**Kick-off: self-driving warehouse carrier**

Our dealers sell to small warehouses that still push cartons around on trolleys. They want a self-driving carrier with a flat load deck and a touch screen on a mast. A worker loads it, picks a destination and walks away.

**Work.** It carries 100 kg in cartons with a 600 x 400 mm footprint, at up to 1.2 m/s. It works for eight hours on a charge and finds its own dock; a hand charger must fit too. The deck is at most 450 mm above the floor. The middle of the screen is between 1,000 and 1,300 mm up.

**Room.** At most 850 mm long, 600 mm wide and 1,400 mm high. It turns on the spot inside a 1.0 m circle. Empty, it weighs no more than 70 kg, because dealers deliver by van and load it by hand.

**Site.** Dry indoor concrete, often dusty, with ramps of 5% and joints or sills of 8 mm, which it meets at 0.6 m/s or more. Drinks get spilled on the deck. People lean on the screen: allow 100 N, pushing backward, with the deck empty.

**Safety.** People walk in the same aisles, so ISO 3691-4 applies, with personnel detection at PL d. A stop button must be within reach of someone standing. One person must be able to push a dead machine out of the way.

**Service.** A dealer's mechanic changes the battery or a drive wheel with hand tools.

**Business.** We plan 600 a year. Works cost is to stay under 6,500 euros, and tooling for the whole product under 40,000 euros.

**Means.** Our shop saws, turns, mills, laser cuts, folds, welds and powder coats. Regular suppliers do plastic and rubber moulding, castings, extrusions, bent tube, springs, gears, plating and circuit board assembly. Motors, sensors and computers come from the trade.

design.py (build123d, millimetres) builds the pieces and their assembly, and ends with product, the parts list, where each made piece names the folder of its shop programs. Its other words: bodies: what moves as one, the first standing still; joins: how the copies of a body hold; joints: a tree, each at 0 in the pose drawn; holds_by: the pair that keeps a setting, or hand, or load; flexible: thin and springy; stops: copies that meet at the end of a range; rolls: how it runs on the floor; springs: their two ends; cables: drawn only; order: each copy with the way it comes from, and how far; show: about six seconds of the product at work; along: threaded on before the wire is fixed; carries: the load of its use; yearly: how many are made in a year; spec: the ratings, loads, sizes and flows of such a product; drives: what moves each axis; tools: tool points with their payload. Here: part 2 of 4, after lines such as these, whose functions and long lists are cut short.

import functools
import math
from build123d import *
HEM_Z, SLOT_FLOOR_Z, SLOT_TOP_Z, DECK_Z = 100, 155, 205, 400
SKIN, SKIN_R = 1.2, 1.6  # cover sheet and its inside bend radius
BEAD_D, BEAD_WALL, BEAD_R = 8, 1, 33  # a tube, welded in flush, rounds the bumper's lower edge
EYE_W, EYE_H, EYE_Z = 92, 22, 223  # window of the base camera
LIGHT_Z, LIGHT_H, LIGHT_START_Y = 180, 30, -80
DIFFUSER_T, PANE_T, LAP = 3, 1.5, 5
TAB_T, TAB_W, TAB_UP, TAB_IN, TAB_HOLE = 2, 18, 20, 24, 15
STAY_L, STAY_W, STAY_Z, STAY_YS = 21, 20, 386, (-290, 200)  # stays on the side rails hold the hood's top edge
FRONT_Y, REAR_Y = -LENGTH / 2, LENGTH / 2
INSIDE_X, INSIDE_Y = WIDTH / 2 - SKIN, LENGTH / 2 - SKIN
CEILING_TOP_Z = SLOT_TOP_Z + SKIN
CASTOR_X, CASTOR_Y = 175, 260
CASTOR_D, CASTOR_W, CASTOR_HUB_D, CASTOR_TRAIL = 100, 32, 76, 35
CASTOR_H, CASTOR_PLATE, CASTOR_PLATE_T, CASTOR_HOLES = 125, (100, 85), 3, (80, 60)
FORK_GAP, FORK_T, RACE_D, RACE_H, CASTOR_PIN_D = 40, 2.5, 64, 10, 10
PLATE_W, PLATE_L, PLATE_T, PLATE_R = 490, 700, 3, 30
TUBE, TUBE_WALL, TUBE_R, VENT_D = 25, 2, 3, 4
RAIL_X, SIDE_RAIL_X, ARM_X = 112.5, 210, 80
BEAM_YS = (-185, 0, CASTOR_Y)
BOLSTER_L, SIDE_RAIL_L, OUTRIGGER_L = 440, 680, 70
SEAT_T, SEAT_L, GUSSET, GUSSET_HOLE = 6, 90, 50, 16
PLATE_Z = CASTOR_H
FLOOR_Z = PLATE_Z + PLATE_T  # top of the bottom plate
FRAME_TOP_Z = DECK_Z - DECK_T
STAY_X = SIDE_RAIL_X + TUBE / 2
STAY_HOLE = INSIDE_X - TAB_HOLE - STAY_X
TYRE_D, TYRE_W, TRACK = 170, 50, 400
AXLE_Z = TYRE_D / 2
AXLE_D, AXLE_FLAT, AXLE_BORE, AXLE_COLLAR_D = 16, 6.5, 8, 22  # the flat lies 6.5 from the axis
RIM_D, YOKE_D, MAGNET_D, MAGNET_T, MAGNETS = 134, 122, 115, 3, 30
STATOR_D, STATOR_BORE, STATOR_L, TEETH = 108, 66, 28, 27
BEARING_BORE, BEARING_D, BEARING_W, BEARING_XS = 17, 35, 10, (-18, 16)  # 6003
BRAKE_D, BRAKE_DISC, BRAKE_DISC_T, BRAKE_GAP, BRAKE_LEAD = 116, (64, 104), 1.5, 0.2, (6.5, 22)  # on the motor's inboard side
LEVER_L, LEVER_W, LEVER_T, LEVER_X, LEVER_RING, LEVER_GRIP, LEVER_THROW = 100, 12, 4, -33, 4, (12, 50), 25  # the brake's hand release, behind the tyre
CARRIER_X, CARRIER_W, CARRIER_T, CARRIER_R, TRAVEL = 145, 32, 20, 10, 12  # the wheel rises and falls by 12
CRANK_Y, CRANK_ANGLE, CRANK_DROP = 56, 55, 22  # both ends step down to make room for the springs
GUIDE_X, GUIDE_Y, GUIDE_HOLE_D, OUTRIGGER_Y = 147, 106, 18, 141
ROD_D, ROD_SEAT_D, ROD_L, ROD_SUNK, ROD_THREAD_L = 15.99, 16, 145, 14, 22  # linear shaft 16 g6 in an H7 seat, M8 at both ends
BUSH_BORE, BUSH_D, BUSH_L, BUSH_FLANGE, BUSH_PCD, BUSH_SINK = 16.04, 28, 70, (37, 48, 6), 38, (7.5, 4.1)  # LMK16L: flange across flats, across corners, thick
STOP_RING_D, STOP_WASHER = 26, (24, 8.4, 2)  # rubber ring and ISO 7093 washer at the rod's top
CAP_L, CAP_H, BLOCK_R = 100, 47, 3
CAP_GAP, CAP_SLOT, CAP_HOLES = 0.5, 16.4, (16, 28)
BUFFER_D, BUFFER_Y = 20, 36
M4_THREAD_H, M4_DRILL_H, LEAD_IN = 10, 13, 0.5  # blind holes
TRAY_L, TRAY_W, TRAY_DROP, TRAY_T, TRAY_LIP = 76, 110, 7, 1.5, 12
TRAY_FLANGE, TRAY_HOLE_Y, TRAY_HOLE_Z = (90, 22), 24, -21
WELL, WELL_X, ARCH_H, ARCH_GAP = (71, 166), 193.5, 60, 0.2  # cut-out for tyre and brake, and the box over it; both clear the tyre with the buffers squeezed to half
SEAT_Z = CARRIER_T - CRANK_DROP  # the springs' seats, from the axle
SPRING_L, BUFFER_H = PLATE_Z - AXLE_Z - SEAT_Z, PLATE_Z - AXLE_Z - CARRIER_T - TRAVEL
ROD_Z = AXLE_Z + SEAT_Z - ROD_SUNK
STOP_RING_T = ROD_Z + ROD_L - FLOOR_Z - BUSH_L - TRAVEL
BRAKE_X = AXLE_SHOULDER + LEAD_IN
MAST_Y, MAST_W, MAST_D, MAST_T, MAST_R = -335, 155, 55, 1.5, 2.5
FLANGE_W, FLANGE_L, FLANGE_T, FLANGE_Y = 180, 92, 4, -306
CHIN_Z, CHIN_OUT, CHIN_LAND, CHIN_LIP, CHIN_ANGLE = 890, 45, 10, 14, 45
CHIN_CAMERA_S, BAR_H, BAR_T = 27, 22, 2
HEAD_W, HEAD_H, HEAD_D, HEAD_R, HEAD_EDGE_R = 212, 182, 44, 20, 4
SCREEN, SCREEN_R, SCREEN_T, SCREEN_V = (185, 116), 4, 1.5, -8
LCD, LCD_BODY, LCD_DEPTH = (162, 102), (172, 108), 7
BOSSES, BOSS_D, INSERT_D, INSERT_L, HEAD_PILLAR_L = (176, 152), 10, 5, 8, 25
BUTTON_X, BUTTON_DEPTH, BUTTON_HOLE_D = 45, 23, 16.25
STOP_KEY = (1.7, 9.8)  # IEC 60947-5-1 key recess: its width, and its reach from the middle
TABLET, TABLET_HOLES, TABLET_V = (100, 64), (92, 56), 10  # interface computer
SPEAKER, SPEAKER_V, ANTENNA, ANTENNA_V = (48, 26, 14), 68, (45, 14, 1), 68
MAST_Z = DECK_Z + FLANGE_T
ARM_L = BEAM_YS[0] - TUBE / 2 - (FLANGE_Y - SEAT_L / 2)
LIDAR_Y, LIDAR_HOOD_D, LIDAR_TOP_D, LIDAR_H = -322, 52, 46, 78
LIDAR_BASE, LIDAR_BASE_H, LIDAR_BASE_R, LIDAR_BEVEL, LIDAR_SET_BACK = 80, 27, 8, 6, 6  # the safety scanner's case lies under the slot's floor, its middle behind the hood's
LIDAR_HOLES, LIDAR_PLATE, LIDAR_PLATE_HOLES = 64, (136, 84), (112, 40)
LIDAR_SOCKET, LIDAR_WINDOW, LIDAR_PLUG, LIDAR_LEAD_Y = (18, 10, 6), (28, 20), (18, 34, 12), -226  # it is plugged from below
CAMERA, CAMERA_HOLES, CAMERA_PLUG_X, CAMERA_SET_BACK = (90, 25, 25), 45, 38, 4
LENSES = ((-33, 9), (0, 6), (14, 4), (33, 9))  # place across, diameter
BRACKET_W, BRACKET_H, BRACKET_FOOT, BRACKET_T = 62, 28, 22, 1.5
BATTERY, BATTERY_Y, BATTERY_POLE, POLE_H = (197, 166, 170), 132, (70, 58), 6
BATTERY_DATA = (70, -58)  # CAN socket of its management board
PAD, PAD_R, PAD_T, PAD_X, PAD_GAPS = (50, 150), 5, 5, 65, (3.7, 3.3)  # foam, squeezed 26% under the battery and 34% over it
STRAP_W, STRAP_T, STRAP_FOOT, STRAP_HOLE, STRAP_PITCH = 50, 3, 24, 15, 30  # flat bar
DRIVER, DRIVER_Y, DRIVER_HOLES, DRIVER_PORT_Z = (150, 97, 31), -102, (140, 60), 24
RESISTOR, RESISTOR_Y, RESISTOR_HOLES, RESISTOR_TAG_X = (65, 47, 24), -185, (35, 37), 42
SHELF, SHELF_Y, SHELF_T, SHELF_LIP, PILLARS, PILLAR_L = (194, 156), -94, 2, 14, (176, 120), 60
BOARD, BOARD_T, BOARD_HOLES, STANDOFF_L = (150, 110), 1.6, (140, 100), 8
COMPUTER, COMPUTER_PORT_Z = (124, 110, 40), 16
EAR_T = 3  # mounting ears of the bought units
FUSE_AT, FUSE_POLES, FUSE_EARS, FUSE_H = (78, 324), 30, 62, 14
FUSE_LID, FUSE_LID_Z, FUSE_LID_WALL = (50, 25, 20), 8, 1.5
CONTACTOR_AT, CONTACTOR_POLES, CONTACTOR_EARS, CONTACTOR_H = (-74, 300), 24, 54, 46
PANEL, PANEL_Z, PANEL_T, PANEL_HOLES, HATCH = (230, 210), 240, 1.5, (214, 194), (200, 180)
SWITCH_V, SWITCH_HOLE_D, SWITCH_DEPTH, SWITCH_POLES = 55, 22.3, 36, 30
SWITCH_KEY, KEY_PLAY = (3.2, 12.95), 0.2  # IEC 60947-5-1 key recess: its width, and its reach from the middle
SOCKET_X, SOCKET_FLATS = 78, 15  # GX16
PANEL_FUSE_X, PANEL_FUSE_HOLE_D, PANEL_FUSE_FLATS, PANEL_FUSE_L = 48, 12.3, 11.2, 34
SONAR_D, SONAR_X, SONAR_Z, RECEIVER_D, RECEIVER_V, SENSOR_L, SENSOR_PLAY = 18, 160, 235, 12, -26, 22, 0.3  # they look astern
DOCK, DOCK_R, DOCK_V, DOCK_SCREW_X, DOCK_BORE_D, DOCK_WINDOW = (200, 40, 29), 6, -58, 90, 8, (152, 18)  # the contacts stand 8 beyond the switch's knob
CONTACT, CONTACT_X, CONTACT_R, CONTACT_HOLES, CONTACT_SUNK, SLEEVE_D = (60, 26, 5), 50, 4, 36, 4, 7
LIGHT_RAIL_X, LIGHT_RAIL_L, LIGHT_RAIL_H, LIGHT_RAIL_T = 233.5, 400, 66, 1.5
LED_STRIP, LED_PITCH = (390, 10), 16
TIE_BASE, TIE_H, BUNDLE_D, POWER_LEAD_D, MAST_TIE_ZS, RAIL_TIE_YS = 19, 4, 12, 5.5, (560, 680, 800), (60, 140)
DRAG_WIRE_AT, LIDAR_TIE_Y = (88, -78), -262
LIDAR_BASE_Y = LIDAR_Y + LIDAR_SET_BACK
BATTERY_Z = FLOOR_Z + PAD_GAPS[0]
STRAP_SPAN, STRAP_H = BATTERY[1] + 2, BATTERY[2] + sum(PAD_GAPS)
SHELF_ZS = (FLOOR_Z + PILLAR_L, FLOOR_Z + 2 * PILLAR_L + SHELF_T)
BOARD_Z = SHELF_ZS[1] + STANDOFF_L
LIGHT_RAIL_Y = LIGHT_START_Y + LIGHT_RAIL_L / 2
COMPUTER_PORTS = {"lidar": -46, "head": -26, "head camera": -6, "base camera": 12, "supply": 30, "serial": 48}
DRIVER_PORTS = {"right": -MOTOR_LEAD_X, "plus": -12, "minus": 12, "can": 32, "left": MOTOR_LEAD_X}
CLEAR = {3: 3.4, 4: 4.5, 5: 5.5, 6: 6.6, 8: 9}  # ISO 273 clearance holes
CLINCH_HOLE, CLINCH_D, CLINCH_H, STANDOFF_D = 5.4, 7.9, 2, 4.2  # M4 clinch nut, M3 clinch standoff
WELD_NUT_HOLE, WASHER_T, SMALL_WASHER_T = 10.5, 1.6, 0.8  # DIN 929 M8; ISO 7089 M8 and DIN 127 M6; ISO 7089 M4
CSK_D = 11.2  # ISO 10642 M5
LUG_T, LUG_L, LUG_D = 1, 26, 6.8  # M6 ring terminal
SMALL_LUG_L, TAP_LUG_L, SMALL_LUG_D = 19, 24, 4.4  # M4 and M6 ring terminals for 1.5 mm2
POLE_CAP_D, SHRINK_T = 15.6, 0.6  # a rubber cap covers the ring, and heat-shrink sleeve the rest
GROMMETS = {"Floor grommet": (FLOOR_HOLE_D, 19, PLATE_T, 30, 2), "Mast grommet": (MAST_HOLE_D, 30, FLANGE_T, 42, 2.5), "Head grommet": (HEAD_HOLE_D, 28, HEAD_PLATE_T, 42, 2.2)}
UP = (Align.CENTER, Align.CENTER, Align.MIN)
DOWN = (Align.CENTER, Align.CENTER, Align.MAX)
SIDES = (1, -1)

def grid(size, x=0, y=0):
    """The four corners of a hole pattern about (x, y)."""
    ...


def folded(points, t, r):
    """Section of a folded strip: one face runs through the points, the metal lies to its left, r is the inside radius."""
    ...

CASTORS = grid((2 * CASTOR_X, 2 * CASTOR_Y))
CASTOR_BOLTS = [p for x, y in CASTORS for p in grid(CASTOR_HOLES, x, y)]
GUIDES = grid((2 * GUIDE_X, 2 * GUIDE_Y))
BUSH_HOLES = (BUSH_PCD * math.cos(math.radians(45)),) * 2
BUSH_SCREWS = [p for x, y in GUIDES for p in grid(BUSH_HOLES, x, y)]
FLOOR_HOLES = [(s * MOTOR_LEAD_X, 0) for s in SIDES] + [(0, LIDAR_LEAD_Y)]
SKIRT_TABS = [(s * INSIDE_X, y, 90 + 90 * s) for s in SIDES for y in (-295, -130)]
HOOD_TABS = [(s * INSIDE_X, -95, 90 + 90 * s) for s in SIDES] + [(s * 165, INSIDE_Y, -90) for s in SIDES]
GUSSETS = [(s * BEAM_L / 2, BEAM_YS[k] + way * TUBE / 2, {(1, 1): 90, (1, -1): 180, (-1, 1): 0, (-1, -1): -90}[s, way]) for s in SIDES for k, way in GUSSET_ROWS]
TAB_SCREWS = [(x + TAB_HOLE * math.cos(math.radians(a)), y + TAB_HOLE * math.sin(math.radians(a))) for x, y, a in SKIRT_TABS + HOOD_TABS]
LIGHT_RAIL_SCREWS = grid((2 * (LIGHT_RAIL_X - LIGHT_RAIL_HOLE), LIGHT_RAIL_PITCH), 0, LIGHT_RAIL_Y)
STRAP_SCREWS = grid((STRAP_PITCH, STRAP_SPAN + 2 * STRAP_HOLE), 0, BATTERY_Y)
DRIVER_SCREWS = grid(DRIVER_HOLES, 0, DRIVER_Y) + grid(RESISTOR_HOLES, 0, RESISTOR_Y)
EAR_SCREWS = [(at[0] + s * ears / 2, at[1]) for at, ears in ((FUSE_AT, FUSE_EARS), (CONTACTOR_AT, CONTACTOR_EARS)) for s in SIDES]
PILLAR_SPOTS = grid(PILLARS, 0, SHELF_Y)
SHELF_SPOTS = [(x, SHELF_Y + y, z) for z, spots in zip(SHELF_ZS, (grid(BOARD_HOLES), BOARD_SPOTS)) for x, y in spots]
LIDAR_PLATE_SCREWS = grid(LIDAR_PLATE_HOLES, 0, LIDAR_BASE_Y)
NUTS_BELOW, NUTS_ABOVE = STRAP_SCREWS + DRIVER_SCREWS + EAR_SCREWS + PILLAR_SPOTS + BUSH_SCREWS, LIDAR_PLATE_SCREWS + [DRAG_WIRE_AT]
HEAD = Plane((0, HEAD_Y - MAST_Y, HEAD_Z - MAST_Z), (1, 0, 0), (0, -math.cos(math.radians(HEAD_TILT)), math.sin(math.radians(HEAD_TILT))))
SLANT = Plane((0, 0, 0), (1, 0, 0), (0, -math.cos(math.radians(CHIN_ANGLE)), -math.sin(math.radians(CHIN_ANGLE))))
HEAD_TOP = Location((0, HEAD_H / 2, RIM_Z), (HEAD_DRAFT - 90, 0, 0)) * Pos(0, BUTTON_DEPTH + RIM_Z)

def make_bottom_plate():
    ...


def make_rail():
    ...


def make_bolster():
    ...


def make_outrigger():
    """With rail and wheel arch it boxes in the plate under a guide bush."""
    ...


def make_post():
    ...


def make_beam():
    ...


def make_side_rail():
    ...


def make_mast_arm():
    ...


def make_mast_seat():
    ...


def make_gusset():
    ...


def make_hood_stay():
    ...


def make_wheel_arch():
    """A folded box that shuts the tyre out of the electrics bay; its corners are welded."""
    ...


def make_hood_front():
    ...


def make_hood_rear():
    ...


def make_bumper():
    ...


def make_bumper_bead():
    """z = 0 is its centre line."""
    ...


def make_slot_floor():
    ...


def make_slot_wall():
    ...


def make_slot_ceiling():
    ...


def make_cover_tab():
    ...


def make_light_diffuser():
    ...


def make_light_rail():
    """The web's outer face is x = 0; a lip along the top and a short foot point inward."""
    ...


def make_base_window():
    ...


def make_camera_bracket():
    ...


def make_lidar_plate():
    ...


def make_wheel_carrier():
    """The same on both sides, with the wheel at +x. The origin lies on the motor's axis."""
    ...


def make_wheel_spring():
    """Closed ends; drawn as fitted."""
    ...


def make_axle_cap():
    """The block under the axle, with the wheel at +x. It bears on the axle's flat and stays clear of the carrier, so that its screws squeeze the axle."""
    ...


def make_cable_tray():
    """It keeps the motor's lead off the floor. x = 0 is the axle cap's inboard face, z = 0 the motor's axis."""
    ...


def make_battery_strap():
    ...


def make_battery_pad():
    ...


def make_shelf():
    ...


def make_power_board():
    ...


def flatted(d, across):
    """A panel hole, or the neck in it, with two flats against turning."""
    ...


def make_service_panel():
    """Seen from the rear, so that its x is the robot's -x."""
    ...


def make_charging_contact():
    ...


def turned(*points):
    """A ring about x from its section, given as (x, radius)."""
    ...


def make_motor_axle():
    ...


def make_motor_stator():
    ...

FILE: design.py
def make_motor_winding():
    with BuildPart() as winding:
        for s in SIDES:  # end turns
            add(turned((s * STATOR_L / 2, 39), (s * (STATOR_L / 2 + 4), 41), (s * (STATOR_L / 2 + 4), 49), (s * STATOR_L / 2, 51)))
        with BuildSketch(Plane.YZ):
            with PolarLocations(STATOR_BORE / 2 + 5, TEETH):
                Polygon((1.5, -1.7), (12.5, -3), (12.5, 3), (1.5, 1.7), align=None)
        extrude(amount=STATOR_L / 2, both=True)
    return winding.part


def make_motor_sensor_board():
    """Three Hall sensors and the encoder's reader."""
    with BuildPart() as board:
        add(turned((-11.6, 10), (-10, 10), (-10, 31), (-11.6, 31)))
        with BuildSketch(Plane.YZ.offset(-11.6)):
            with PolarLocations(29, 3, angular_range=60):
                Rectangle(3, 4)
            with Locations((-28.8, 0)):
                Rectangle(3.6, 6)
        extrude(amount=-4)
    return board.part


def make_motor_encoder_ring():
    return turned((-17, 22), (-13, 22), (-13, 26), (-17, 26))


def make_motor_magnet_ring():
    with BuildPart() as ring:
        with BuildSketch(Plane.YZ):
            Circle(YOKE_D / 2)
            Circle(MAGNET_D / 2, mode=Mode.SUBTRACT)
            with PolarLocations(MAGNET_D / 2 - MAGNET_T, MAGNETS):
                Rectangle(MAGNET_T + 1, 10, align=(Align.MIN, Align.CENTER))
        extrude(amount=STATOR_L / 2 + 1, both=True)
    return ring.part


def make_motor_rim():
    side, seat = TYRE_W / 2, BEARING_XS[1] - BEARING_W / 2
    return turned((4 - side, YOKE_D / 2), (4 - side, RIM_D / 2), (side - 2, RIM_D / 2), (side - 2, 56), (side + 1, 48), (side + 1, 0), (side - 3, 0), (side - 3, 15), (side - 4, 15),
                  (side - 4, BEARING_D / 2), (seat, BEARING_D / 2), (seat, 22), (side - 3, 22), (side - 3, 47), (side - 6, 55), (side - 6, YOKE_D / 2))


def make_motor_cover():
    side, seat = TYRE_W / 2, BEARING_XS[0] + BEARING_W / 2
    with BuildPart() as cover:
        add(turned((-side, 14), (-side, 52), (2 - side, 58), (2 - side, RIM_D / 2), (4 - side, RIM_D / 2), (4 - side, 22), (seat, 22), (seat, BEARING_D / 2), (2 - side, BEARING_D / 2), (2 - side, 14)))
        with BuildSketch(Plane.YZ.offset(2 - side)):  # six screw heads
            with PolarLocations((YOKE_D + RIM_D) / 4 - 0.5, 6):
                Circle(2.8)
                RegularPolygon(1.2, 6, mode=Mode.SUBTRACT)
        extrude(amount=-1.7)
    return cover.part


def make_motor_brake():
    """Coil, springs, armature and release switch in one case, keyed to the axle; drawn released. The release ring runs in its groove."""
    face, bore, r = -TYRE_W / 2 - BRAKE_DISC_T - BRAKE_GAP, AXLE_COLLAR_D / 2, BRAKE_D / 2
    near, far = (LEVER_X + s * (LEVER_T + BRAKE_GAP) / 2 for s in SIDES)
    return turned((BRAKE_X, bore), (face, bore), (face, r), (near, r), (near, r - LEVER_RING), (far, r - LEVER_RING), (far, r), (BRAKE_X + 1, r), (BRAKE_X, r - 1))


def make_motor_brake_lever():
    """Pushed down, its ring lifts the armature on ball ramps and stays in a detent; that needs no power. Its grip stands behind the tyre, under the hem."""
    with BuildPart() as lever:
        with BuildSketch(Plane.YZ.offset(LEVER_X)):
            Circle(BRAKE_D / 2)
            SlotCenterPoint((LEVER_L / 2, 0), (LEVER_L, 0), LEVER_W)
            Circle(BRAKE_D / 2 - LEVER_RING + BRAKE_GAP / 2, mode=Mode.SUBTRACT)
        extrude(amount=LEVER_T / 2, both=True)
        with Locations(Location((LEVER_X, LEVER_L, 0), (0, 90, 0))):
            Cylinder(LEVER_GRIP[0] / 2, LEVER_GRIP[1], align=UP)
        fillet(lever.edges().sort_by(Axis.X)[-1], 3)
    return lever.part


def make_motor_brake_disc():
    """The lining, on the motor's cover."""
    face, (bore, r) = -TYRE_W / 2, (d / 2 for d in BRAKE_DISC)
    return turned((face - BRAKE_DISC_T, bore), (face, bore), (face, r), (face - BRAKE_DISC_T, r))


def make_tyre():
    with BuildPart() as tyre:
        with BuildSketch():
            with Locations((0, RIM_D / 2)):
                Rectangle(TYRE_W, (TYRE_D - RIM_D) / 2, align=(Align.CENTER, Align.MIN))
            fillet(vertices().group_by(Axis.Y)[-1], 12)
            with Locations((-7, TYRE_D / 2), (7, TYRE_D / 2)):  # tread grooves
                Rectangle(2.5, 4, mode=Mode.SUBTRACT)
        revolve(axis=Axis.X)
    return tyre.part


def make_bearing_inner():
    return turned((-BEARING_W / 2, BEARING_BORE / 2), (BEARING_W / 2, BEARING_BORE / 2), (BEARING_W / 2, 12.9), (-BEARING_W / 2, 12.9))


def make_bearing_outer():
    return turned((-BEARING_W / 2, 13), (BEARING_W / 2, 13), (BEARING_W / 2, BEARING_D / 2), (-BEARING_W / 2, BEARING_D / 2))


# ================================================================ bought: castor, from the top of its plate, trailing to +y
CASTOR_AXLE = (0, CASTOR_TRAIL, CASTOR_D / 2 - CASTOR_H)
CROWN_Z = -CASTOR_PLATE_T - RACE_H


def make_castor_plate():
    with BuildPart() as plate:
        with BuildSketch():
            RectangleRounded(*CASTOR_PLATE, 8)
            with GridLocations(*CASTOR_HOLES, 2, 2):
                Circle(CLEAR[8] / 2, mode=Mode.SUBTRACT)
        extrude(amount=-CASTOR_PLATE_T)
        with Locations((0, 0, -CASTOR_PLATE_T)):
            Cone(0.46 * RACE_D, 0.36 * RACE_D, RACE_H / 2 - 0.1, align=DOWN)  # upper ball race
            Cylinder(6, RACE_H + FORK_T + 0.1, align=DOWN)  # king pin
        with Locations((0, 0, CROWN_Z - FORK_T - 0.1)):
            Cone(6, 9, 3, align=DOWN)
    return plate.part


def make_castor_fork():
    with BuildPart() as fork:
        with BuildSketch(Plane.XZ):
            leg = FORK_GAP / 2 + FORK_T
            add(folded([(leg, -CASTOR_H), (leg, CROWN_Z), (-leg, CROWN_Z), (-leg, -CASTOR_H)], FORK_T, 4))
        extrude(amount=CASTOR_D, both=True)
        with BuildSketch(Plane.YZ):
            y, z = CASTOR_AXLE[1:]
            Polygon((-RACE_D / 2, CROWN_Z), (-RACE_D / 2, CROWN_Z - RACE_H), (y - 6, z - 14), (y + 15, z - 14), (RACE_D / 2 + 4, CROWN_Z - RACE_H), (RACE_D / 2, CROWN_Z), align=None)
            fillet(vertices().group_by(Axis.Y)[0], 10)
        extrude(amount=CASTOR_D, both=True, mode=Mode.INTERSECT)
        with Locations((0, 0, CROWN_Z)):
            Cone(RACE_D / 2, 0.46 * RACE_D, RACE_H / 2, align=UP)  # lower ball race
            Cylinder(6.1, 2 * RACE_H, mode=Mode.SUBTRACT)
        with Locations(CASTOR_AXLE):
            Cylinder(CASTOR_PIN_D / 2, CASTOR_D, rotation=(0, 90, 0), mode=Mode.SUBTRACT)
    return fork.part


def make_castor_axle():
    leg = FORK_GAP / 2 + FORK_T
    with BuildPart() as axle:
        Cylinder(CASTOR_PIN_D / 2, 2 * leg, rotation=(0, 90, 0))
        for s in SIDES:  # head and nut
            with BuildSketch(Plane.YZ.offset(s * leg)):
                RegularPolygon(8, 6, major_radius=False)
            extrude(amount=s * 6.5)
    return axle.part


def make_castor_hub():
    half, boss, bore, rim = CASTOR_W / 2 - 0.5, FORK_GAP / 2 - 0.2, CASTOR_PIN_D / 2 + 0.1, CASTOR_HUB_D / 2
    side = [(boss, bore), (boss, 11), (half - 3, 14), (half - 8, rim - 5), (half, rim - 4), (half, rim), (5, rim), (7, rim + 3)]  # a dovetail keys the tread
    return turned(*side, *[(-x, r) for x, r in reversed(side)])


def make_castor_tread():
    with BuildPart() as tread:
        with BuildSketch():
            with Locations((0, CASTOR_HUB_D / 2)):
                Rectangle(CASTOR_W, (CASTOR_D - CASTOR_HUB_D) / 2, align=(Align.CENTER, Align.MIN))
            fillet(vertices().group_by(Axis.Y)[-1], 8)
        revolve(axis=Axis.X)
        add(make_castor_hub(), mode=Mode.SUBTRACT)
    return tread.part


# ================================================================ bought: sensors and electrics
def make_lidar_base():
    """The case of the safety laser scanner, which also gives the scans for navigation."""
    with BuildPart() as base:
        with BuildSketch():
            RectangleRounded(LIDAR_BASE, LIDAR_BASE, LIDAR_BASE_R)
        extrude(amount=LIDAR_BASE_H)
        chamfer(base.edges().group_by(Axis.Z)[-1], LIDAR_BEVEL)
        with GridLocations(LIDAR_HOLES, LIDAR_HOLES, 2, 2):
            Cylinder(3 / 2, 8, align=UP, mode=Mode.SUBTRACT)
        Box(*LIDAR_SOCKET, align=UP, mode=Mode.SUBTRACT)
    return base.part


def make_lidar_plug():
    """The angled system plug, for supply, safety outputs, both wheel encoders and Ethernet; z = 0 is the lidar's underside."""
    wide, long, deep = LIDAR_SOCKET
    with BuildPart() as plug:
        with Locations((0, -long / 2, -PLATE_T - 1)):
            Box(*LIDAR_PLUG, align=(Align.CENTER, Align.MIN, Align.MAX))
        fillet(plug.edges().group_by(Axis.Z)[0], 2)
        with Locations((0, 0, deep)):
            Box(wide, long, deep + PLATE_T + 1, align=DOWN)
    return plug.part


def make_lidar_hood():
    with BuildPart() as hood:
        Cone(LIDAR_HOOD_D / 2, LIDAR_TOP_D / 2, LIDAR_H - LIDAR_BASE_H, align=UP)
        fillet(hood.edges().group_by(Axis.Z)[-1], 2)
    return hood.part


def make_depth_camera():
    """It looks along +z from its front face at z = 0."""
    with BuildPart() as camera:
        with BuildSketch():
            SlotOverall(*CAMERA[:2])
        extrude(amount=-CAMERA[2])
        for x, d in LENSES:
            with Locations((x, 0)):
                Cone(d / 6, d / 3, 1, align=DOWN, mode=Mode.SUBTRACT)
        with Locations((0, 0, -CAMERA[2])):
            with GridLocations(CAMERA_HOLES, 0, 2, 1):
                Cylinder(3 / 2, 6, align=UP, mode=Mode.SUBTRACT)
            with Locations((CAMERA_PLUG_X, 0)):
                Box(9, 5, 1, align=UP, mode=Mode.SUBTRACT)  # USB-C socket
    return camera.part


def panel_sensor(d):
    """A threaded barrel that looks along +z; its flange lies on the wall's outer face, z = 0."""
    with BuildPart() as sensor:
        Cylinder(d / 2 + 2, 2, align=UP)
        chamfer(sensor.edges().group_by(Axis.Z)[-1], 0.6)
        Cylinder(d / 2, SENSOR_L - 6, align=DOWN)
        Cylinder(d / 2 - 1.5, SENSOR_L, align=DOWN)
        with Locations((0, 0, 2)):
            Hole(d / 2 - 2, 0.5)  # its face
    return sensor.part


def make_battery():
    with BuildPart() as battery:
        Box(*BATTERY, align=UP)
        fillet(battery.edges().filter_by(Axis.Z), 6)
        chamfer(battery.edges().group_by(Axis.Z)[-1], 1.5)
        with Locations(*[(s * BATTERY_POLE[0], BATTERY_POLE[1], BATTERY[2] + POLE_H) for s in SIDES]):
            Cylinder(8, POLE_H, align=DOWN)
            Hole(6 / 2, 12)
        with Locations((*BATTERY_DATA, BATTERY[2] + POLE_H)):
            Cylinder(6, POLE_H, align=DOWN)
            Hole(4, POLE_H - 1)
    return battery.part


def make_motor_driver():
    long, wide, high = DRIVER
    with BuildPart() as driver:
        Box(long, wide, EAR_T, align=UP)
        Box(long - 22, wide, high, align=UP)
        with Locations((0, 0, high)):
            with GridLocations(8, 0, 13, 1):  # fins
                Box(4, wide - 16, 6, mode=Mode.SUBTRACT)
        with Locations(*[(x, wide / 2 + 5, DRIVER_PORT_Z) for x in DRIVER_PORTS.values()], *[(s * RESISTOR_TAG_X, -wide / 2 - 5, DRIVER_PORT_Z) for s in SIDES]):
            Box(11, 10, 12)  # plug-in terminals
        with GridLocations(*DRIVER_HOLES, 2, 2):
            Hole(CLEAR[4] / 2)
    return driver.part


def make_brake_resistor():
    long, wide, high = RESISTOR
    with BuildPart() as resistor:
        Box(long, wide, EAR_T, align=UP)
        Box(long, wide - 20, high, align=UP)
        with Locations((0, 0, high)):
            with GridLocations(0, 5, 1, 5):  # fins
                Box(long, 2.5, 6, mode=Mode.SUBTRACT)
        with Locations((0, 0, high / 2)):
            Cylinder(1.5, 2 * RESISTOR_TAG_X + 4, rotation=(0, 90, 0))  # solder tags
        with GridLocations(*RESISTOR_HOLES, 2, 2):
            Hole(CLEAR[4] / 2)
    return resistor.part


def make_navigation_computer():
    long, wide, high = COMPUTER
    with BuildPart() as computer:
        Box(*BOARD, BOARD_T, align=UP)
        Box(long, wide, high, align=UP)
        with Locations((0, 0, high)):
            with GridLocations(8, 0, 14, 1):  # fins
                Box(5, wide, 16, mode=Mode.SUBTRACT)
        with Locations(*[(x, -wide / 2, COMPUTER_PORT_Z) for x in COMPUTER_PORTS.values()]):
            Box(14, 2, 11, mode=Mode.SUBTRACT)  # sockets
        with GridLocations(*BOARD_HOLES, 2, 2):
            Hole(CLEAR[3] / 2)
    return computer.part


def make_interface_computer():
    with BuildPart() as board:
        with BuildSketch():
            RectangleRounded(*TABLET, 3)
            with GridLocations(*TABLET_HOLES, 2, 2):
                Circle(3.2 / 2, mode=Mode.SUBTRACT)
        extrude(amount=BOARD_T)
        with Locations((0, 0, BOARD_T)):
            Box(28, 24, 6, align=UP)  # processor with its heat sink
            with Locations((-8, 8 - TABLET[1] / 2), (10, 8 - TABLET[1] / 2)):
                Box(15, 16, 12, align=UP)  # network and supply sockets
            with Locations((0, TABLET[1] / 2 - 3), (-28, TABLET[1] / 2 - 3), (28, TABLET[1] / 2 - 3), (30, 0)):
                Box(10, 6, 5, align=UP)  # speaker, antenna and display sockets
    return board.part


def make_screen_frame():
    with BuildPart() as frame:
        with BuildSketch():
            RectangleRounded(*SCREEN, SCREEN_R)
        extrude(amount=-SCREEN_T)
        Box(*LCD_BODY, SCREEN_T + LCD_DEPTH, align=DOWN)
        Box(LCD[0] + 2.4, LCD[1] + 2.4, LCD_DEPTH - 2, align=DOWN, mode=Mode.SUBTRACT)  # room round the glass
    return frame.part


def make_screen_panel():
    with BuildPart() as panel:
        Box(*LCD, LCD_DEPTH - 2, align=DOWN)
    return panel.part


def make_speaker():
    with BuildPart() as speaker:
        Box(*SPEAKER, align=UP)
        fillet(speaker.edges().filter_by(Axis.Z), 4)
        with BuildSketch():
            SlotOverall(SPEAKER[0] - 8, SPEAKER[1] - 8)
        extrude(amount=2, mode=Mode.SUBTRACT)
    return speaker.part


def make_antenna():
    with BuildPart() as antenna:
        Box(*ANTENNA, align=DOWN)
    return antenna.part


def make_led_strip():
    with BuildPart() as strip:
        Box(*LED_STRIP, 1, align=UP)
        with GridLocations(LED_PITCH, 0, LED_STRIP[0] // LED_PITCH, 1):
            Box(5, 5, 2.5, align=UP)
    return strip.part


def make_fuse_holder():
    with BuildPart() as holder:
        with BuildSketch():
            RectangleRounded(FUSE_EARS + 12, 22, 4)
            with GridLocations(FUSE_EARS, 0, 2, 1):
                Circle(CLEAR[4] / 2, mode=Mode.SUBTRACT)
        extrude(amount=EAR_T)
        Box(FUSE_POLES + 16, 22, FUSE_H, align=UP)
        with Locations((0, 0, FUSE_H)):
            Box(15, 22, 10, mode=Mode.SUBTRACT)
            with GridLocations(FUSE_POLES, 0, 2, 1):
                Hole(6 / 2, 12)
    return holder.part

def make_fuse_lid():
    """It clips over the holder's sides; the leads leave by two notches."""
    long, wide, high = FUSE_LID
    with BuildPart() as lid:
        Box(*FUSE_LID, align=UP)
        fillet(lid.edges().filter_by(Axis.Z), FUSE_LID_WALL)
        Box(long - 2 * FUSE_LID_WALL, wide - 2 * FUSE_LID_WALL, high - FUSE_LID_WALL, align=UP, mode=Mode.SUBTRACT)
        with Locations(*[(s * FUSE_POLES / 2, -wide / 2) for s in SIDES]):
            Box(LUG_D + 2, 4 * FUSE_LID_WALL, FUSE_H - FUSE_LID_Z + LUG_T + LUG_D + 1, align=UP, mode=Mode.SUBTRACT)
    return lid.part


def make_main_fuse():
    with BuildPart() as fuse:
        with BuildSketch():
            RectangleRounded(FUSE_POLES + 12, 12, 2)
            with GridLocations(FUSE_POLES, 0, 2, 1):
                Circle(CLEAR[6] / 2, mode=Mode.SUBTRACT)
        extrude(amount=LUG_T)
        Box(14, 12, 8)
    return fuse.part


def make_contactor():
    with BuildPart() as contactor:
        with BuildSketch():
            RectangleRounded(CONTACTOR_EARS + 12, 30, 5)
            with GridLocations(CONTACTOR_EARS, 0, 2, 1):
                Circle(CLEAR[4] / 2, mode=Mode.SUBTRACT)
        extrude(amount=EAR_T)
        with BuildSketch():
            RectangleRounded(40, 36, 6)
        extrude(amount=CONTACTOR_H - 2)
        with Locations(*[(s * CONTACTOR_POLES / 2, 0, CONTACTOR_H) for s in SIDES]):
            Cylinder(6.5, 2, align=DOWN)
            Hole(6 / 2, 12)
        with Locations((0, -18, CONTACTOR_H - 10)):
            Box(12, 2, 8, mode=Mode.SUBTRACT)  # socket for the coil and the auxiliary contact
    return contactor.part


def make_main_switch_body():
    """It sits behind the panel, whose inner face is z = 0."""
    with BuildPart() as body:
        with BuildSketch():
            RectangleRounded(50, 44, 8)
        extrude(amount=2 - SWITCH_DEPTH)
        Cylinder(22 / 2, 8, align=UP)
        Box(SWITCH_KEY[0] - KEY_PLAY, SWITCH_KEY[1] - KEY_PLAY, PANEL_T - KEY_PLAY, align=(Align.CENTER, Align.MIN, Align.MIN))  # key
        with Locations((0, 0, 8)):
            Hole(5.1, 12)
        with Locations((0, 0, -4)):
            Cylinder(9.1, 4.2, align=DOWN, mode=Mode.SUBTRACT)  # room for the cam
        with Locations(*[Location((s * SWITCH_POLES / 2, 0, -SWITCH_DEPTH), (180, 0, 0)) for s in SIDES]):
            Cylinder(7, 2, align=DOWN)
            Hole(6 / 2, 12)
    return body.part


def make_main_switch_spindle():
    with BuildPart() as spindle:
        with Locations((0, 0, 8.1)):
            Cylinder(5, 13, align=DOWN)
            Box(6, 6, 9, align=UP)  # drives the knob
        with Locations((0, 0, -4.1)):
            Cylinder(9, 4, align=DOWN)  # cam
        with Locations((0, 0, 17.1)):
            Hole(3 / 2, 8)
    return spindle.part


def make_main_switch_knob():
    with BuildPart() as knob:
        with BuildSketch(Plane.XY.offset(8.1)):
            SlotOverall(38, 10, rotation=90)
        extrude(amount=14)
        with Locations((0, 0, 8.1)):
            Cylinder(20, 3, align=UP)
            Box(6, 6, 9, align=UP, mode=Mode.SUBTRACT)
        Hole(CLEAR[3] / 2)
    return knob.part


def make_charge_socket():
    """GX16 with two pins; the flange lies behind the panel, whose inner face is z = 0."""
    with BuildPart() as socket:
        with BuildSketch():
            add(flatted(16, SOCKET_FLATS - KEY_PLAY))
        extrude(amount=11.5)
        Cylinder(19 / 2, 2.5, align=DOWN)
        Cylinder(16 / 2, 7.5, align=DOWN)
        with Locations((0, 0, 11.5)):
            Hole(6.5, 10)
        with GridLocations(7.6, 0, 2, 1):
            Cylinder(1, 9, align=UP)
            Cylinder(1.3, 12, align=DOWN)
    return socket.part


def panel_fuse():
    """Its flange lies on the panel's outer face, z = 0."""
    with BuildPart() as holder:
        Cylinder(15 / 2, 2.5, align=UP)
        Cylinder(11 / 2, 6, align=UP)  # cap
        with BuildSketch():
            add(flatted(12, PANEL_FUSE_FLATS - KEY_PLAY))
        extrude(amount=-11)
        Cylinder(10 / 2, PANEL_FUSE_L - 6, align=DOWN)
        Box(4.8, 0.5, PANEL_FUSE_L, align=DOWN)  # end tab
        with Locations((0, 0, 6)):
            Box(11, 1.2, 1.5, align=DOWN, mode=Mode.SUBTRACT)
    return holder.part


def make_stop_button_body():
    with BuildPart() as body:
        Cylinder(10, 5, align=UP)
        fillet(body.edges().group_by(Axis.Z)[-1], 1.2)
        Cylinder(16 / 2, 9.5, align=DOWN)
        Box(STOP_KEY[1] - KEY_PLAY, STOP_KEY[0] - KEY_PLAY, 2, align=(Align.MIN, Align.CENTER, Align.MAX))  # key
        with Locations((0, 0, 5)):
            Hole(6.7, 5)
    return body.part


def make_stop_button_head():
    with BuildPart() as head:
        with Locations((0, 0, 27)):
            Cylinder(15, 14, align=DOWN)
        fillet(head.edges().group_by(Axis.Z)[-1], 7)
        fillet(head.edges().group_by(Axis.Z)[0], 1.5)
        with Locations((0, 0, 4)):
            Cylinder(6.6, 12, align=UP)
    return head.part


def make_stop_button_nut():
    with BuildPart() as part:
        with BuildSketch(Plane.XY.offset(-2)):
            Circle(10)
            with PolarLocations(10, 12):
                Circle(1, mode=Mode.SUBTRACT)
            Circle(16 / 2, mode=Mode.SUBTRACT)
        extrude(amount=-4)
    return part.part


def make_stop_button_contacts():
    with BuildPart() as contacts:
        with BuildSketch(Plane.XY.offset(-9.5)):
            RectangleRounded(20, 20, 2)
        extrude(amount=-6)
        with Locations((0, 0, -15.5)):
            with GridLocations(8.8, 0, 2, 1):
                Box(8.5, 17.8, 12.5, align=DOWN)
            with GridLocations(8.8, 13.3, 2, 2):
                Box(2.8, 0.5, 18.5, align=DOWN)  # solder tabs
    return contacts.part


def push_button():
    with BuildPart() as button:
        Cylinder(9, 2, align=UP)
        chamfer(button.edges().group_by(Axis.Z)[-1], 0.8)
        Cylinder(16 / 2, 15, align=DOWN)
        Cylinder(7, 26, align=DOWN)
        with BuildSketch(Plane.XY.offset(2)):  # the gap round its plunger
            Circle(6.3)
            Circle(5.8, mode=Mode.SUBTRACT)
        extrude(amount=-1, mode=Mode.SUBTRACT)
    return button.part


# ================================================================ standard parts
def screw(d, length, head_d, head_h, key, shape="cap"):
    with BuildPart() as part:
        Cylinder(d / 2, length, align=DOWN)
        chamfer(part.edges().sort_by(Axis.Z)[0], min(0.12 * d, 0.6))
        if shape == "countersunk":
            Cone(d / 2, head_d / 2, head_h, align=DOWN)
        elif shape == "button":
            with BuildSketch(Plane.XZ):
                with BuildLine():
                    Polyline((0.39 * d, head_h), (0, head_h), (0, 0), (head_d / 2, 0), (head_d / 2, 0.15 * head_h))
                    RadiusArc((head_d / 2, 0.15 * head_h), (0.39 * d, head_h), -1.2 * d)
                make_face()
            revolve(axis=Axis.Z)
        else:
            Cylinder(head_d / 2, head_h, align=UP)
            chamfer(part.edges().sort_by(Axis.Z)[-1], 0.08 * d)
        with BuildSketch(Plane.XY.offset(0 if shape == "countersunk" else head_h)):
            RegularPolygon(key / 2, 6, major_radius=False)
        extrude(amount=-0.55 * head_h, mode=Mode.SUBTRACT)
    return part.part


@functools.cache
def cap_screw(d, length):  # ISO 4762
    return screw(d, length, {4: 7, 6: 10, 8: 13}[d], d, {4: 3, 6: 5, 8: 6}[d])


@functools.cache
def button_screw(d, length):  # ISO 7380
    return screw(d, length, 1.9 * d, 0.55 * d, {3: 2, 4: 2.5}[d], "button")


def ring(outer, bore, high):
    with BuildPart() as part:
        Cylinder(outer / 2, high, align=UP)
        Hole(bore / 2)
    return part.part


def make_insert():
    with BuildPart() as insert:
        Cylinder(INSERT_D / 2, INSERT_L, align=DOWN)
        Hole(4 / 2)
    return insert.part


def nut(d, flats, high):
    with BuildPart() as part:
        with BuildSketch():
            RegularPolygon(flats / 2, 6, major_radius=False)
        extrude(amount=high)
        Hole(d / 2)
    return part.part


def make_clinch_nut():
    with BuildPart() as part:
        Cylinder(CLINCH_D / 2, CLINCH_H, align=UP)
        Cylinder(CLINCH_HOLE / 2, 0.9, align=DOWN)
        Hole(4 / 2)
    return part.part


def hex_pillar(length):
    with BuildPart() as pillar:
        with BuildSketch():
            RegularPolygon(7 / 2, 6, major_radius=False)
        extrude(amount=length)
        Cylinder(4 / 2, 8, align=DOWN)
        with Locations((0, 0, length)):
            Hole(4 / 2, 10)
    return pillar.part


def make_guide_bush():
    """Two ball cages in one sleeve, sealed at both ends; it stands on its flange."""
    flats, corners, thick = BUSH_FLANGE
    with BuildPart() as bush:
        with BuildSketch():
            Rectangle(flats, flats)
            Circle(corners / 2, mode=Mode.INTERSECT)
        extrude(amount=thick)
        with Locations(*[(x, y, thick) for x, y in grid(BUSH_HOLES)]):
            CounterBoreHole(CLEAR[4] / 2, BUSH_SINK[0] / 2, BUSH_SINK[1])
        Cylinder(BUSH_D / 2, BUSH_L, align=UP)
        chamfer(bush.edges().sort_by(Axis.Z)[-1], LEAD_IN)
        Hole(BUSH_BORE / 2)
    return bush.part


def make_guide_rod():
    with BuildPart() as rod:
        Cylinder(ROD_D / 2, ROD_L, align=UP)
        chamfer(rod.edges().filter_by(GeomType.CIRCLE), LEAD_IN)
        with Locations((0, 0, ROD_L), Location((0, 0, 0), (180, 0, 0))):
            Hole(8 / 2, ROD_THREAD_L)
    return rod.part


def make_buffer_stud():
    with BuildPart() as stud:
        Cylinder(BUFFER_D / 2, 1.5, align=DOWN)
        Cylinder(6 / 2, 15, align=UP)
    return stud.part


def make_buffer():
    with BuildPart() as buffer:
        with Locations((0, 0, -1.5)):
            Cone(BUFFER_D / 2 - 1.5, BUFFER_D / 2, BUFFER_H - 1.5, align=DOWN)
        fillet(buffer.edges().sort_by(Axis.Z)[0], 1.5)
    return buffer.part


def grommet(hole, bore, panel, outer, flange):
    with BuildPart() as part:
        with Locations((0, 0, flange / 2), (0, 0, -panel - flange / 2)):
            Cylinder(outer / 2, flange)
        fillet(part.edges(), 0.4 * flange)
        Cylinder(hole / 2, panel, align=DOWN)
        Hole(bore / 2)
        fillet(part.edges().filter_by(GeomType.CIRCLE).filter_by(lambda e: abs(e.radius - bore / 2) < 0.01), 0.2 * flange)
    return part.part


def make_pole_washer():  # DIN 127 B M6, pressed flat
    outer, wide = 11.8, 2.5
    with BuildPart() as washer:
        add(ring(outer, outer - 2 * wide, WASHER_T))
        with Locations(Location((outer / 2, 0, WASHER_T / 2), (30, 0, 0))):  # the split
            Box(outer / 2, 0.4, 4 * WASHER_T, mode=Mode.SUBTRACT)
    return washer.part


def make_pole_cap():
    """Stretched over the head of a terminal's screw, it covers head, washer and ring; z = 0 is the ring's top."""
    with BuildPart() as cap:
        Cylinder(POLE_CAP_D / 2, WASHER_T + 8, align=UP)
        fillet(cap.edges().sort_by(Axis.Z)[-1], 2.5)
        Cylinder(12.4 / 2, WASHER_T + 0.4, align=UP, mode=Mode.SUBTRACT)
        Cylinder(9.6 / 2, WASHER_T + 6, align=UP, mode=Mode.SUBTRACT)
    return cap.part


def tie_mount(bundle):
    """Adhesive saddle with its cable tie, closed round a bundle that runs along y."""
    with BuildPart() as part:
        Box(TIE_BASE, TIE_BASE, 1.5, align=UP)
        Box(8, 8, TIE_H, align=UP)
        with Locations(Location((0, 0, TIE_H + bundle / 2), (90, 0, 0))):
            Cylinder(bundle / 2 + 1.2, 3.6)
            with Locations((0, bundle / 2 + 2.3)):
                Box(6.4, 4, 6.2)
            Cylinder(bundle / 2, 8, mode=Mode.SUBTRACT)
    return part.part


def weld_nut():  # DIN 929 M8
    with BuildPart() as part:
        add(nut(8, 14, 6.5))
        Cylinder(WELD_NUT_HOLE / 2 - 0.05, 0.9, align=DOWN)
        Hole(8 / 2)
    return part.part


def lug(d, length, barrel):
    """Crimped ring terminal; the wire leaves along +x."""
    with BuildPart() as part:
        with BuildSketch():
            Circle(d)
            Rectangle(length / 2 + 2, 0.7 * barrel, align=(Align.MIN, Align.CENTER))
            Circle(d / 2 + 0.2, mode=Mode.SUBTRACT)
        extrude(amount=LUG_T)
        with Locations(Location((length / 2, 0, barrel / 2 + 0.1), (0, 90, 0))):
            Cylinder(barrel / 2, length / 2, align=UP)
    return part.part


def lug_sleeve(length, barrel):
    """Shrunk over an M6 terminal, from the pole cap's rim to the barrel's end."""
    start, r = POLE_CAP_D / 2 + 0.2, barrel / 2 + SHRINK_T
    with BuildPart() as part:
        with BuildSketch(Plane.YZ.offset(start)):
            with Locations((0, barrel / 2 + 0.1)):
                Circle(r)
                Rectangle(0.7 * barrel + 2 * SHRINK_T, r, align=(Align.CENTER, Align.MAX))
        extrude(amount=length - start)
        add(lug(6, length, barrel), mode=Mode.SUBTRACT)
    return part.part


# ================================================================ places
FLIP = Rot(180, 0, 0)
MODULES = [Rot(0, 0, 0), Rot(0, 0, 180)]  # left, right
CARRIERS = [m * Pos(CARRIER_X, 0, AXLE_Z) for m in MODULES]
BUFFERS = [place * Pos(0, s * BUFFER_Y, CARRIER_T) * FLIP for place in CARRIERS for s in SIDES]
MOTORS = [m * Pos(TRACK / 2, 0, AXLE_Z) for m in MODULES]
LEVERS = [MOTORS[0], MOTORS[1] * FLIP]  # the motors are a left and a right one: both levers point astern
MAST_AT = Pos(0, MAST_Y, MAST_Z)
CHIN_AT = Pos(0, MAST_Y, CHIN_Z)
SLANT_AT = CHIN_AT * SLANT.location
HEAD_AT = MAST_AT * HEAD.location
STOP_AT, ON_AT = (HEAD_AT * HEAD_TOP * Pos(s * BUTTON_X, 0) for s in (-1, 1))
TABLET_AT = HEAD_AT * Pos(0, TABLET_V, STANDOFF_L - HEAD_D)
CAMERAS = [Location((0, FRONT_Y + CAMERA_SET_BACK, EYE_Z), (90, 0, 0)), SLANT_AT * Pos(0, CHIN_CAMERA_S, -CAMERA_SET_BACK)]
PANEL_AT = Plane((0, REAR_Y, PANEL_Z), (-1, 0, 0), (0, 1, 0)).location
DOCK_AT = PANEL_AT * Pos(0, DOCK_V, PANEL_T)
SWITCH_AT = PANEL_AT * Pos(0, SWITCH_V)
SOCKET_AT = PANEL_AT * Pos(-SOCKET_X, SWITCH_V)
CHARGE_FUSE_AT, BOARD_FUSE_AT = (PANEL_AT * Pos(s * PANEL_FUSE_X, SWITCH_V, PANEL_T) for s in (-1, 1))
RECEIVER_AT = PANEL_AT * Pos(0, RECEIVER_V, PANEL_T)
SONARS = [PANEL_AT * Pos(-s * SONAR_X, SONAR_Z - PANEL_Z) for s in SIDES]
MAST_BACK_AT = MAST_AT * Plane((0, MAST_D, 0), (-1, 0, 0), (0, 1, 0)).location
LIGHT_RAILS = [Location((s * LIGHT_RAIL_X, LIGHT_RAIL_Y, FLOOR_Z), 90 - 90 * s) for s in SIDES]
TABS = [Location((x, y, FLOOR_Z), a) for x, y, a in SKIRT_TABS + HOOD_TABS]
STAYS = [Location((s * STAY_X, y, STAY_Z), 90 - 90 * s) for s in SIDES for y in STAY_YS]
TOP_TABS = [place * Pos(INSIDE_X - STAY_X, 0, TAB_T) * Rot(0, 180, 0) for place in STAYS]
# Power terminals: battery plus and minus, fuse in and out, switch in and out, contactor in and out
POLES = [*[Pos(s * BATTERY_POLE[0], BATTERY_Y + BATTERY_POLE[1], BATTERY_Z + BATTERY[2] + POLE_H) for s in SIDES],
         *[Pos(FUSE_AT[0] + s * FUSE_POLES / 2, FUSE_AT[1], FLOOR_Z + FUSE_H + LUG_T) for s in SIDES],
         *[SWITCH_AT * Pos(-s * SWITCH_POLES / 2, 0, -SWITCH_DEPTH) * FLIP for s in SIDES],
         *[Pos(CONTACTOR_AT[0] + s * CONTACTOR_POLES / 2, CONTACTOR_AT[1], FLOOR_Z + CONTACTOR_H) for s in SIDES]]
TAPPED_POLES = (1, 4, 5)  # these carry a second terminal: the board's return, the charger, the board's supply
POLE_TOPS = [pole * Pos(0, 0, LUG_T * (1 + (k in TAPPED_POLES))) for k, pole in enumerate(POLES)]
LUGS = [pole * Rot(0, 0, a) for pole, a in zip(POLES, (90, -90, -90, -90, 90, 90, 0, -90))]
TAP_LUGS = [POLES[k] * Location((0, 0, LUG_T), a) for k, a in zip(TAPPED_POLES, (-35, 145, 35))]
SMALL_LUGS = [DOCK_AT * Pos(s * (CONTACT_X - CONTACT_HOLES / 2), 0) * FLIP * Rot(0, 0, 90 + 90 * s) for s in SIDES] + [Pos(*DRAG_WIRE_AT, PLATE_Z) * FLIP]


def at(spots, z, turn=Rot(0, 0, 0)):
    return [Pos(x, y, z) * turn for x, y in spots]


if __name__ == "__main__":
    rail, bolster, post, beam, side_rail, mast_arm, gusset = make_rail(), make_bolster(), make_post(), make_beam(), make_side_rail(), make_mast_arm(), make_gusset()
    tab, diffuser, light_rail, led_strip, shelf, pad, contact = make_cover_tab(), make_light_diffuser(), make_light_rail(), make_led_strip(), make_shelf(), make_battery_pad(), make_charging_contact()
    carrier, cap, spring, tray, arch, outrigger, stay = make_wheel_carrier(), make_axle_cap(), make_wheel_spring(), make_cable_tray(), make_wheel_arch(), make_outrigger(), make_hood_stay()
    brake, brake_disc, lever, pole_cap, sonar, fuse = make_motor_brake(), make_motor_brake_disc(), make_motor_brake_lever(), make_pole_cap(), panel_sensor(SONAR_D), panel_fuse()
    axle, stator, winding, sensor_board, encoder_ring = make_motor_axle(), make_motor_stator(), make_motor_winding(), make_motor_sensor_board(), make_motor_encoder_ring()
    magnet_ring, rim, motor_cover, tyre, bearing_inner, bearing_outer = make_motor_magnet_ring(), make_motor_rim(), make_motor_cover(), make_tyre(), make_bearing_inner(), make_bearing_outer()
    castor_plate, fork, castor_axle, castor_hub, tread = make_castor_plate(), make_castor_fork(), make_castor_axle(), make_castor_hub(), make_castor_tread()
    bush, rod, buffer, buffer_stud, clinch_nut, pillar, camera, antenna = make_guide_bush(), make_guide_rod(), make_buffer(), make_buffer_stud(), make_clinch_nut(), hex_pillar(PILLAR_L), make_depth_camera(), make_antenna()
    stop_ring, stop_washer, washer = ring(STOP_RING_D, ROD_SEAT_D + LEAD_IN, STOP_RING_T), ring(*STOP_WASHER), ring(16, 8.4, WASHER_T)
    standoff, insert, floor_grommet = ring(STANDOFF_D, 3, STANDOFF_L), make_insert(), grommet(*GROMMETS["Floor grommet"])
    power_lug, small_lug, deck_screw = lug(6, LUG_L, LUG_D), lug(4, SMALL_LUG_L, SMALL_LUG_D), screw(5, 12, CSK_D, 3.1, 3, "countersunk")
    castor_nut, spring_washer, small_washer, sleeve = weld_nut(), make_pole_washer(), ring(9, 4.3, SMALL_WASHER_T), ring(SLEEVE_D, 4.3, DOCK[2] - CONTACT_SUNK)
    low_z, top_z, along_y = FLOOR_Z + TUBE / 2, FRAME_TOP_Z - TUBE / 2, Rot(0, 0, 90)
    castor_axles = [place * Pos(CASTOR_AXLE) for place in at(CASTORS, PLATE_Z)]
    assembly = Compound(children=[
        Pos(0, 0, PLATE_Z) * make_bottom_plate(),  # Bottom plate-1
        *[Pos(0, -s * CASTOR_Y, low_z) * bolster for s in SIDES],  # Bolster
        *[Pos(s * RAIL_X, 0, low_z) * along_y * rail for s in SIDES],  # Rail
        *[Location((s * RAIL_X, y, (low_z + top_z) / 2), (0, 90, 0)) * post for y in BEAM_YS[::2] for s in SIDES],  # Post
        *[Pos(0, y, top_z) * beam for y in BEAM_YS],  # Beam
        *[Pos(s * SIDE_RAIL_X, 0, top_z) * along_y * side_rail for s in SIDES],  # Side rail
        *[Pos(s * ARM_X, BEAM_YS[0] - TUBE / 2 - ARM_L / 2, top_z) * along_y * mast_arm for s in SIDES],  # Mast arm
        Pos(0, FLANGE_Y, FRAME_TOP_Z - SEAT_T) * make_mast_seat(),  # Mast seat-1
        *[Location((x, y, FRAME_TOP_Z - SEAT_T), a) * gusset for x, y, a in GUSSETS],  # Gusset
        *[place * outrigger for place in at(grid((2 * RAIL_X + TUBE + OUTRIGGER_L, 2 * OUTRIGGER_Y)), low_z)],  # Outrigger
        *[place * Pos(0, 0, -SEAT_T) * stay for place in STAYS],  # Hood stay
        *[Pos(s * WELL_X, 0, FLOOR_Z) * arch for s in SIDES],  # Wheel arch
        *[place * castor_plate for place in at(CASTORS, PLATE_Z)],  # Castor plate
        *[place * fork for place in at(CASTORS, PLATE_Z)],  # Castor fork
        *[place * castor_axle for place in castor_axles],  # Castor axle
        *[place * castor_hub for place in castor_axles],  # Castor hub
        *[place * tread for place in castor_axles],  # Castor tread
        *[place * cap_screw(8, 16) for place in at(CASTOR_BOLTS, PLATE_Z - CASTOR_PLATE_T - WASHER_T, FLIP)],  # Castor bolt
        *[place * washer for place in at(CASTOR_BOLTS, PLATE_Z - CASTOR_PLATE_T, FLIP)],  # Castor washer
        *[place * castor_nut for place in at(CASTOR_BOLTS, FLOOR_Z)],  # Castor nut
        *[place * clinch_nut for place in at(NUTS_BELOW, PLATE_Z, FLIP) + at(NUTS_ABOVE, FLOOR_Z)],  # Plate nut
        *[place * bush for place in at(GUIDES, FLOOR_Z)],  # Guide bush
        *[place * cap_screw(4, 8) for place in at(BUSH_SCREWS, FLOOR_Z + BUSH_FLANGE[2] - BUSH_SINK[1])],  # Bush screw
        *[place * carrier for place in CARRIERS],  # Wheel carrier
        *[place * rod for place in at(GUIDES, ROD_Z)],  # Guide rod
        *[place * cap_screw(8, 20) for place in at(GUIDES, AXLE_Z - CRANK_DROP, FLIP)],  # Rod screw
        *[place * spring for place in at(GUIDES, AXLE_Z + SEAT_Z)],  # Wheel spring
        *[place * stop_ring for place in at(GUIDES, FLOOR_Z + BUSH_L)],  # Stop ring
        *[place * stop_washer for place in at(GUIDES, ROD_Z + ROD_L)],  # Stop washer
        *[place * cap_screw(8, 16) for place in at(GUIDES, ROD_Z + ROD_L + STOP_WASHER[2])],  # Stop screw
        *[place * buffer_stud for place in BUFFERS],  # Buffer stud
        *[place * buffer for place in BUFFERS],  # Buffer
        *[place * cap for place in CARRIERS],  # Axle cap
        *[place * p * cap_screw(6, 60) for place in CARRIERS for p in at(grid(CAP_HOLES), -CAP_H, FLIP)],  # Cap screw
        *[place * Pos(-CARRIER_W / 2, 0) * tray for place in CARRIERS],  # Cable tray
        *[place * Location((-CARRIER_W / 2 - TRAY_T, s * TRAY_HOLE_Y, TRAY_HOLE_Z), (0, -90, 0)) * button_screw(4, 10) for place in CARRIERS for s in SIDES],  # Tray screw
        *[place * axle for place in MOTORS],  # Motor axle
        *[place * stator for place in MOTORS],  # Motor stator
        *[place * winding for place in MOTORS],  # Motor winding
        *[place * sensor_board for place in MOTORS],  # Motor sensor board
        *[place * encoder_ring for place in MOTORS],  # Motor encoder ring
        *[place * magnet_ring for place in MOTORS],  # Motor magnet ring
        *[place * rim for place in MOTORS],  # Motor rim
        *[place * motor_cover for place in MOTORS],  # Motor cover
        *[place * brake for place in MOTORS],  # Motor brake
        *[place * brake_disc for place in MOTORS],  # Motor brake disc
        *[place * lever for place in LEVERS],  # Motor brake lever
        *[place * tyre for place in MOTORS],  # Tyre
        *[place * Pos(x, 0) * bearing_inner for place in MOTORS for x in BEARING_XS],  # Motor bearing inner ring
        *[place * Pos(x, 0) * bearing_outer for place in MOTORS for x in BEARING_XS],  # Motor bearing outer ring
        *[place * floor_grommet for place in at(FLOOR_HOLES, FLOOR_Z)],  # Floor grommet
        Pos(0, DRIVER_Y, FLOOR_Z) * make_motor_driver(),  # Motor driver-1
        Pos(0, RESISTOR_Y, FLOOR_Z) * make_brake_resistor(),  # Brake resistor-1
        *[place * button_screw(4, 8) for place in at(DRIVER_SCREWS + EAR_SCREWS, FLOOR_Z + EAR_T)],  # Unit screw
        *[place * pillar for z in SHELF_ZS for place in at(PILLAR_SPOTS, z - PILLAR_L)],  # Pillar
        *[Pos(0, SHELF_Y, z) * shelf for z in SHELF_ZS],  # Shelf
        *[place * button_screw(4, 8) for place in at(PILLAR_SPOTS, SHELF_ZS[1] + SHELF_T)],  # Shelf screw
        *[Pos(p) * standoff for p in SHELF_SPOTS],  # Shelf standoff
        Pos(0, SHELF_Y, SHELF_ZS[0] + STANDOFF_L) * make_navigation_computer(),  # Navigation computer-1
        Pos(0, SHELF_Y, BOARD_Z) * make_power_board(),  # Power board-1
        *[Pos(x, y, z + STANDOFF_L + BOARD_T) * button_screw(3, 6) for x, y, z in SHELF_SPOTS],  # Board screw
        *[Pos(x, BATTERY_Y, z) * pad for x, z in ((PAD_X, FLOOR_Z), (-PAD_X, FLOOR_Z), (0, FLOOR_Z + STRAP_H - PAD_T))],  # Battery pad
        Pos(0, BATTERY_Y, BATTERY_Z) * make_battery(),  # Battery-1
        Pos(0, BATTERY_Y, FLOOR_Z) * make_battery_strap(),  # Battery strap-1
        *[place * button_screw(4, 8) for place in at(STRAP_SCREWS, FLOOR_Z + STRAP_T)],  # Strap screw
        Pos(*FUSE_AT, FLOOR_Z) * make_fuse_holder(),  # Fuse holder-1
        Pos(*FUSE_AT, FLOOR_Z + FUSE_H) * make_main_fuse(),  # Main fuse-1
        Pos(*FUSE_AT, FLOOR_Z + FUSE_LID_Z) * make_fuse_lid(),  # Fuse lid-1
        Pos(*CONTACTOR_AT, FLOOR_Z) * make_contactor(),  # Contactor-1
        *[place * power_lug for place in LUGS],  # Power lug
        *[place * lug(6, TAP_LUG_L, SMALL_LUG_D) for place in TAP_LUGS],  # Tap lug
        *[place * lug_sleeve(LUG_L, LUG_D) for place in LUGS],  # Power lug sleeve
        *[place * lug_sleeve(TAP_LUG_L, SMALL_LUG_D) for place in TAP_LUGS],  # Tap lug sleeve
        *[place * spring_washer for place in POLE_TOPS],  # Pole washer

        *[place * Pos(0, 0, WASHER_T) * cap_screw(6, 10) for place in POLE_TOPS],  # Pole screw
        *[place * pole_cap for place in POLE_TOPS],  # Pole cap
        *[place * small_lug for place in SMALL_LUGS],  # Small lug
        SMALL_LUGS[2] * Pos(0, 0, LUG_T) * button_screw(4, 6),  # Drag wire screw-1
        *[place * light_rail for place in LIGHT_RAILS],  # Light rail
        *[place * Plane.YZ.location * Pos(0, LIGHT_Z - FLOOR_Z) * led_strip for place in LIGHT_RAILS],  # LED strip
        *[place * clinch_nut for place in at(LIGHT_RAIL_SCREWS, FLOOR_Z + LIGHT_RAIL_T)],  # Light rail nut
        *[place * button_screw(4, 8) for place in at(LIGHT_RAIL_SCREWS, PLATE_Z, FLIP)],  # Light rail screw
        Pos(0, 0, HEM_Z) * make_bumper(),  # Bumper-1
        Pos(0, 0, HEM_Z + BEAD_D / 2) * make_bumper_bead(),  # Bumper bead-1
        Pos(0, 0, SLOT_FLOOR_Z - SKIN) * make_slot_floor(),  # Slot floor-1
        Pos(0, 0, SLOT_FLOOR_Z) * make_slot_wall(),  # Slot wall-1
        Pos(0, 0, SLOT_TOP_Z) * make_slot_ceiling(),  # Slot ceiling-1
        Pos(0, FRONT_Y + CAMERA_SET_BACK + CAMERA[2], CEILING_TOP_Z) * make_camera_bracket(),  # Camera bracket-1
        *[place * camera for place in CAMERAS],  # Depth camera
        *[place * Pos(s * CAMERA_HOLES / 2, 0, -CAMERA[2] - t) * FLIP * button_screw(3, 6) for place, t in zip(CAMERAS, (BRACKET_T, BAR_T)) for s in SIDES],  # Camera screw
        Pos(0, LIDAR_BASE_Y, PLATE_Z - PLATE_T) * make_lidar_plate(),  # Lidar plate-1
        Pos(0, LIDAR_BASE_Y, PLATE_Z) * make_lidar_base(),  # Lidar base-1
        Pos(0, LIDAR_Y, PLATE_Z + LIDAR_BASE_H) * make_lidar_hood(),  # Lidar hood-1
        Pos(0, LIDAR_BASE_Y, PLATE_Z) * make_lidar_plug(),  # Lidar plug-1
        *[place * button_screw(3, 8) for place in at(grid((LIDAR_HOLES, LIDAR_HOLES), 0, LIDAR_BASE_Y), PLATE_Z - PLATE_T, FLIP)],  # Lidar screw
        *[place * button_screw(4, 8) for place in at(LIDAR_PLATE_SCREWS, PLATE_Z - PLATE_T, FLIP)],  # Lidar plate screw
        Pos(0, 0, SLOT_TOP_Z) * make_hood_front(),  # Hood front-1
        Pos(0, 0, HEM_Z) * make_hood_rear(),  # Hood rear-1
        *[place * tab for place in TABS + TOP_TABS],  # Cover tab
        *[place * clinch_nut for place in at(TAB_SCREWS, FLOOR_Z + TAB_T)],  # Tab nut
        *[place * button_screw(4, 8) for place in at(TAB_SCREWS, PLATE_Z, FLIP)],  # Tab screw
        *[place * Pos(STAY_HOLE, 0, TAB_T) * small_washer for place in STAYS],  # Stay washer
        *[place * Pos(STAY_HOLE, 0, TAB_T + SMALL_WASHER_T) * button_screw(4, 8) for place in STAYS],  # Stay screw
        *[place * sonar for place in SONARS],  # Sonar
        *[place * Pos(0, 0, -SKIN) * FLIP * nut(SONAR_D, 24, 4) for place in SONARS],  # Sonar nut
        Location((0, -INSIDE_Y + PANE_T, EYE_Z), (90, 0, 0)) * make_base_window(),  # Base window-1
        *[Location((0, 0, LIGHT_Z), (0, a, 0)) * diffuser for a in (0, 180)],  # Light diffuser
        *[PANEL_AT * place * clinch_nut for place in at(grid(PANEL_HOLES), -SKIN, FLIP)],  # Hatch nut
        PANEL_AT * make_service_panel(),  # Service panel-1
        *[PANEL_AT * place * button_screw(4, 6) for place in at(grid(PANEL_HOLES), PANEL_T)],  # Panel screw
        SWITCH_AT * make_main_switch_body(),  # Main switch body-1
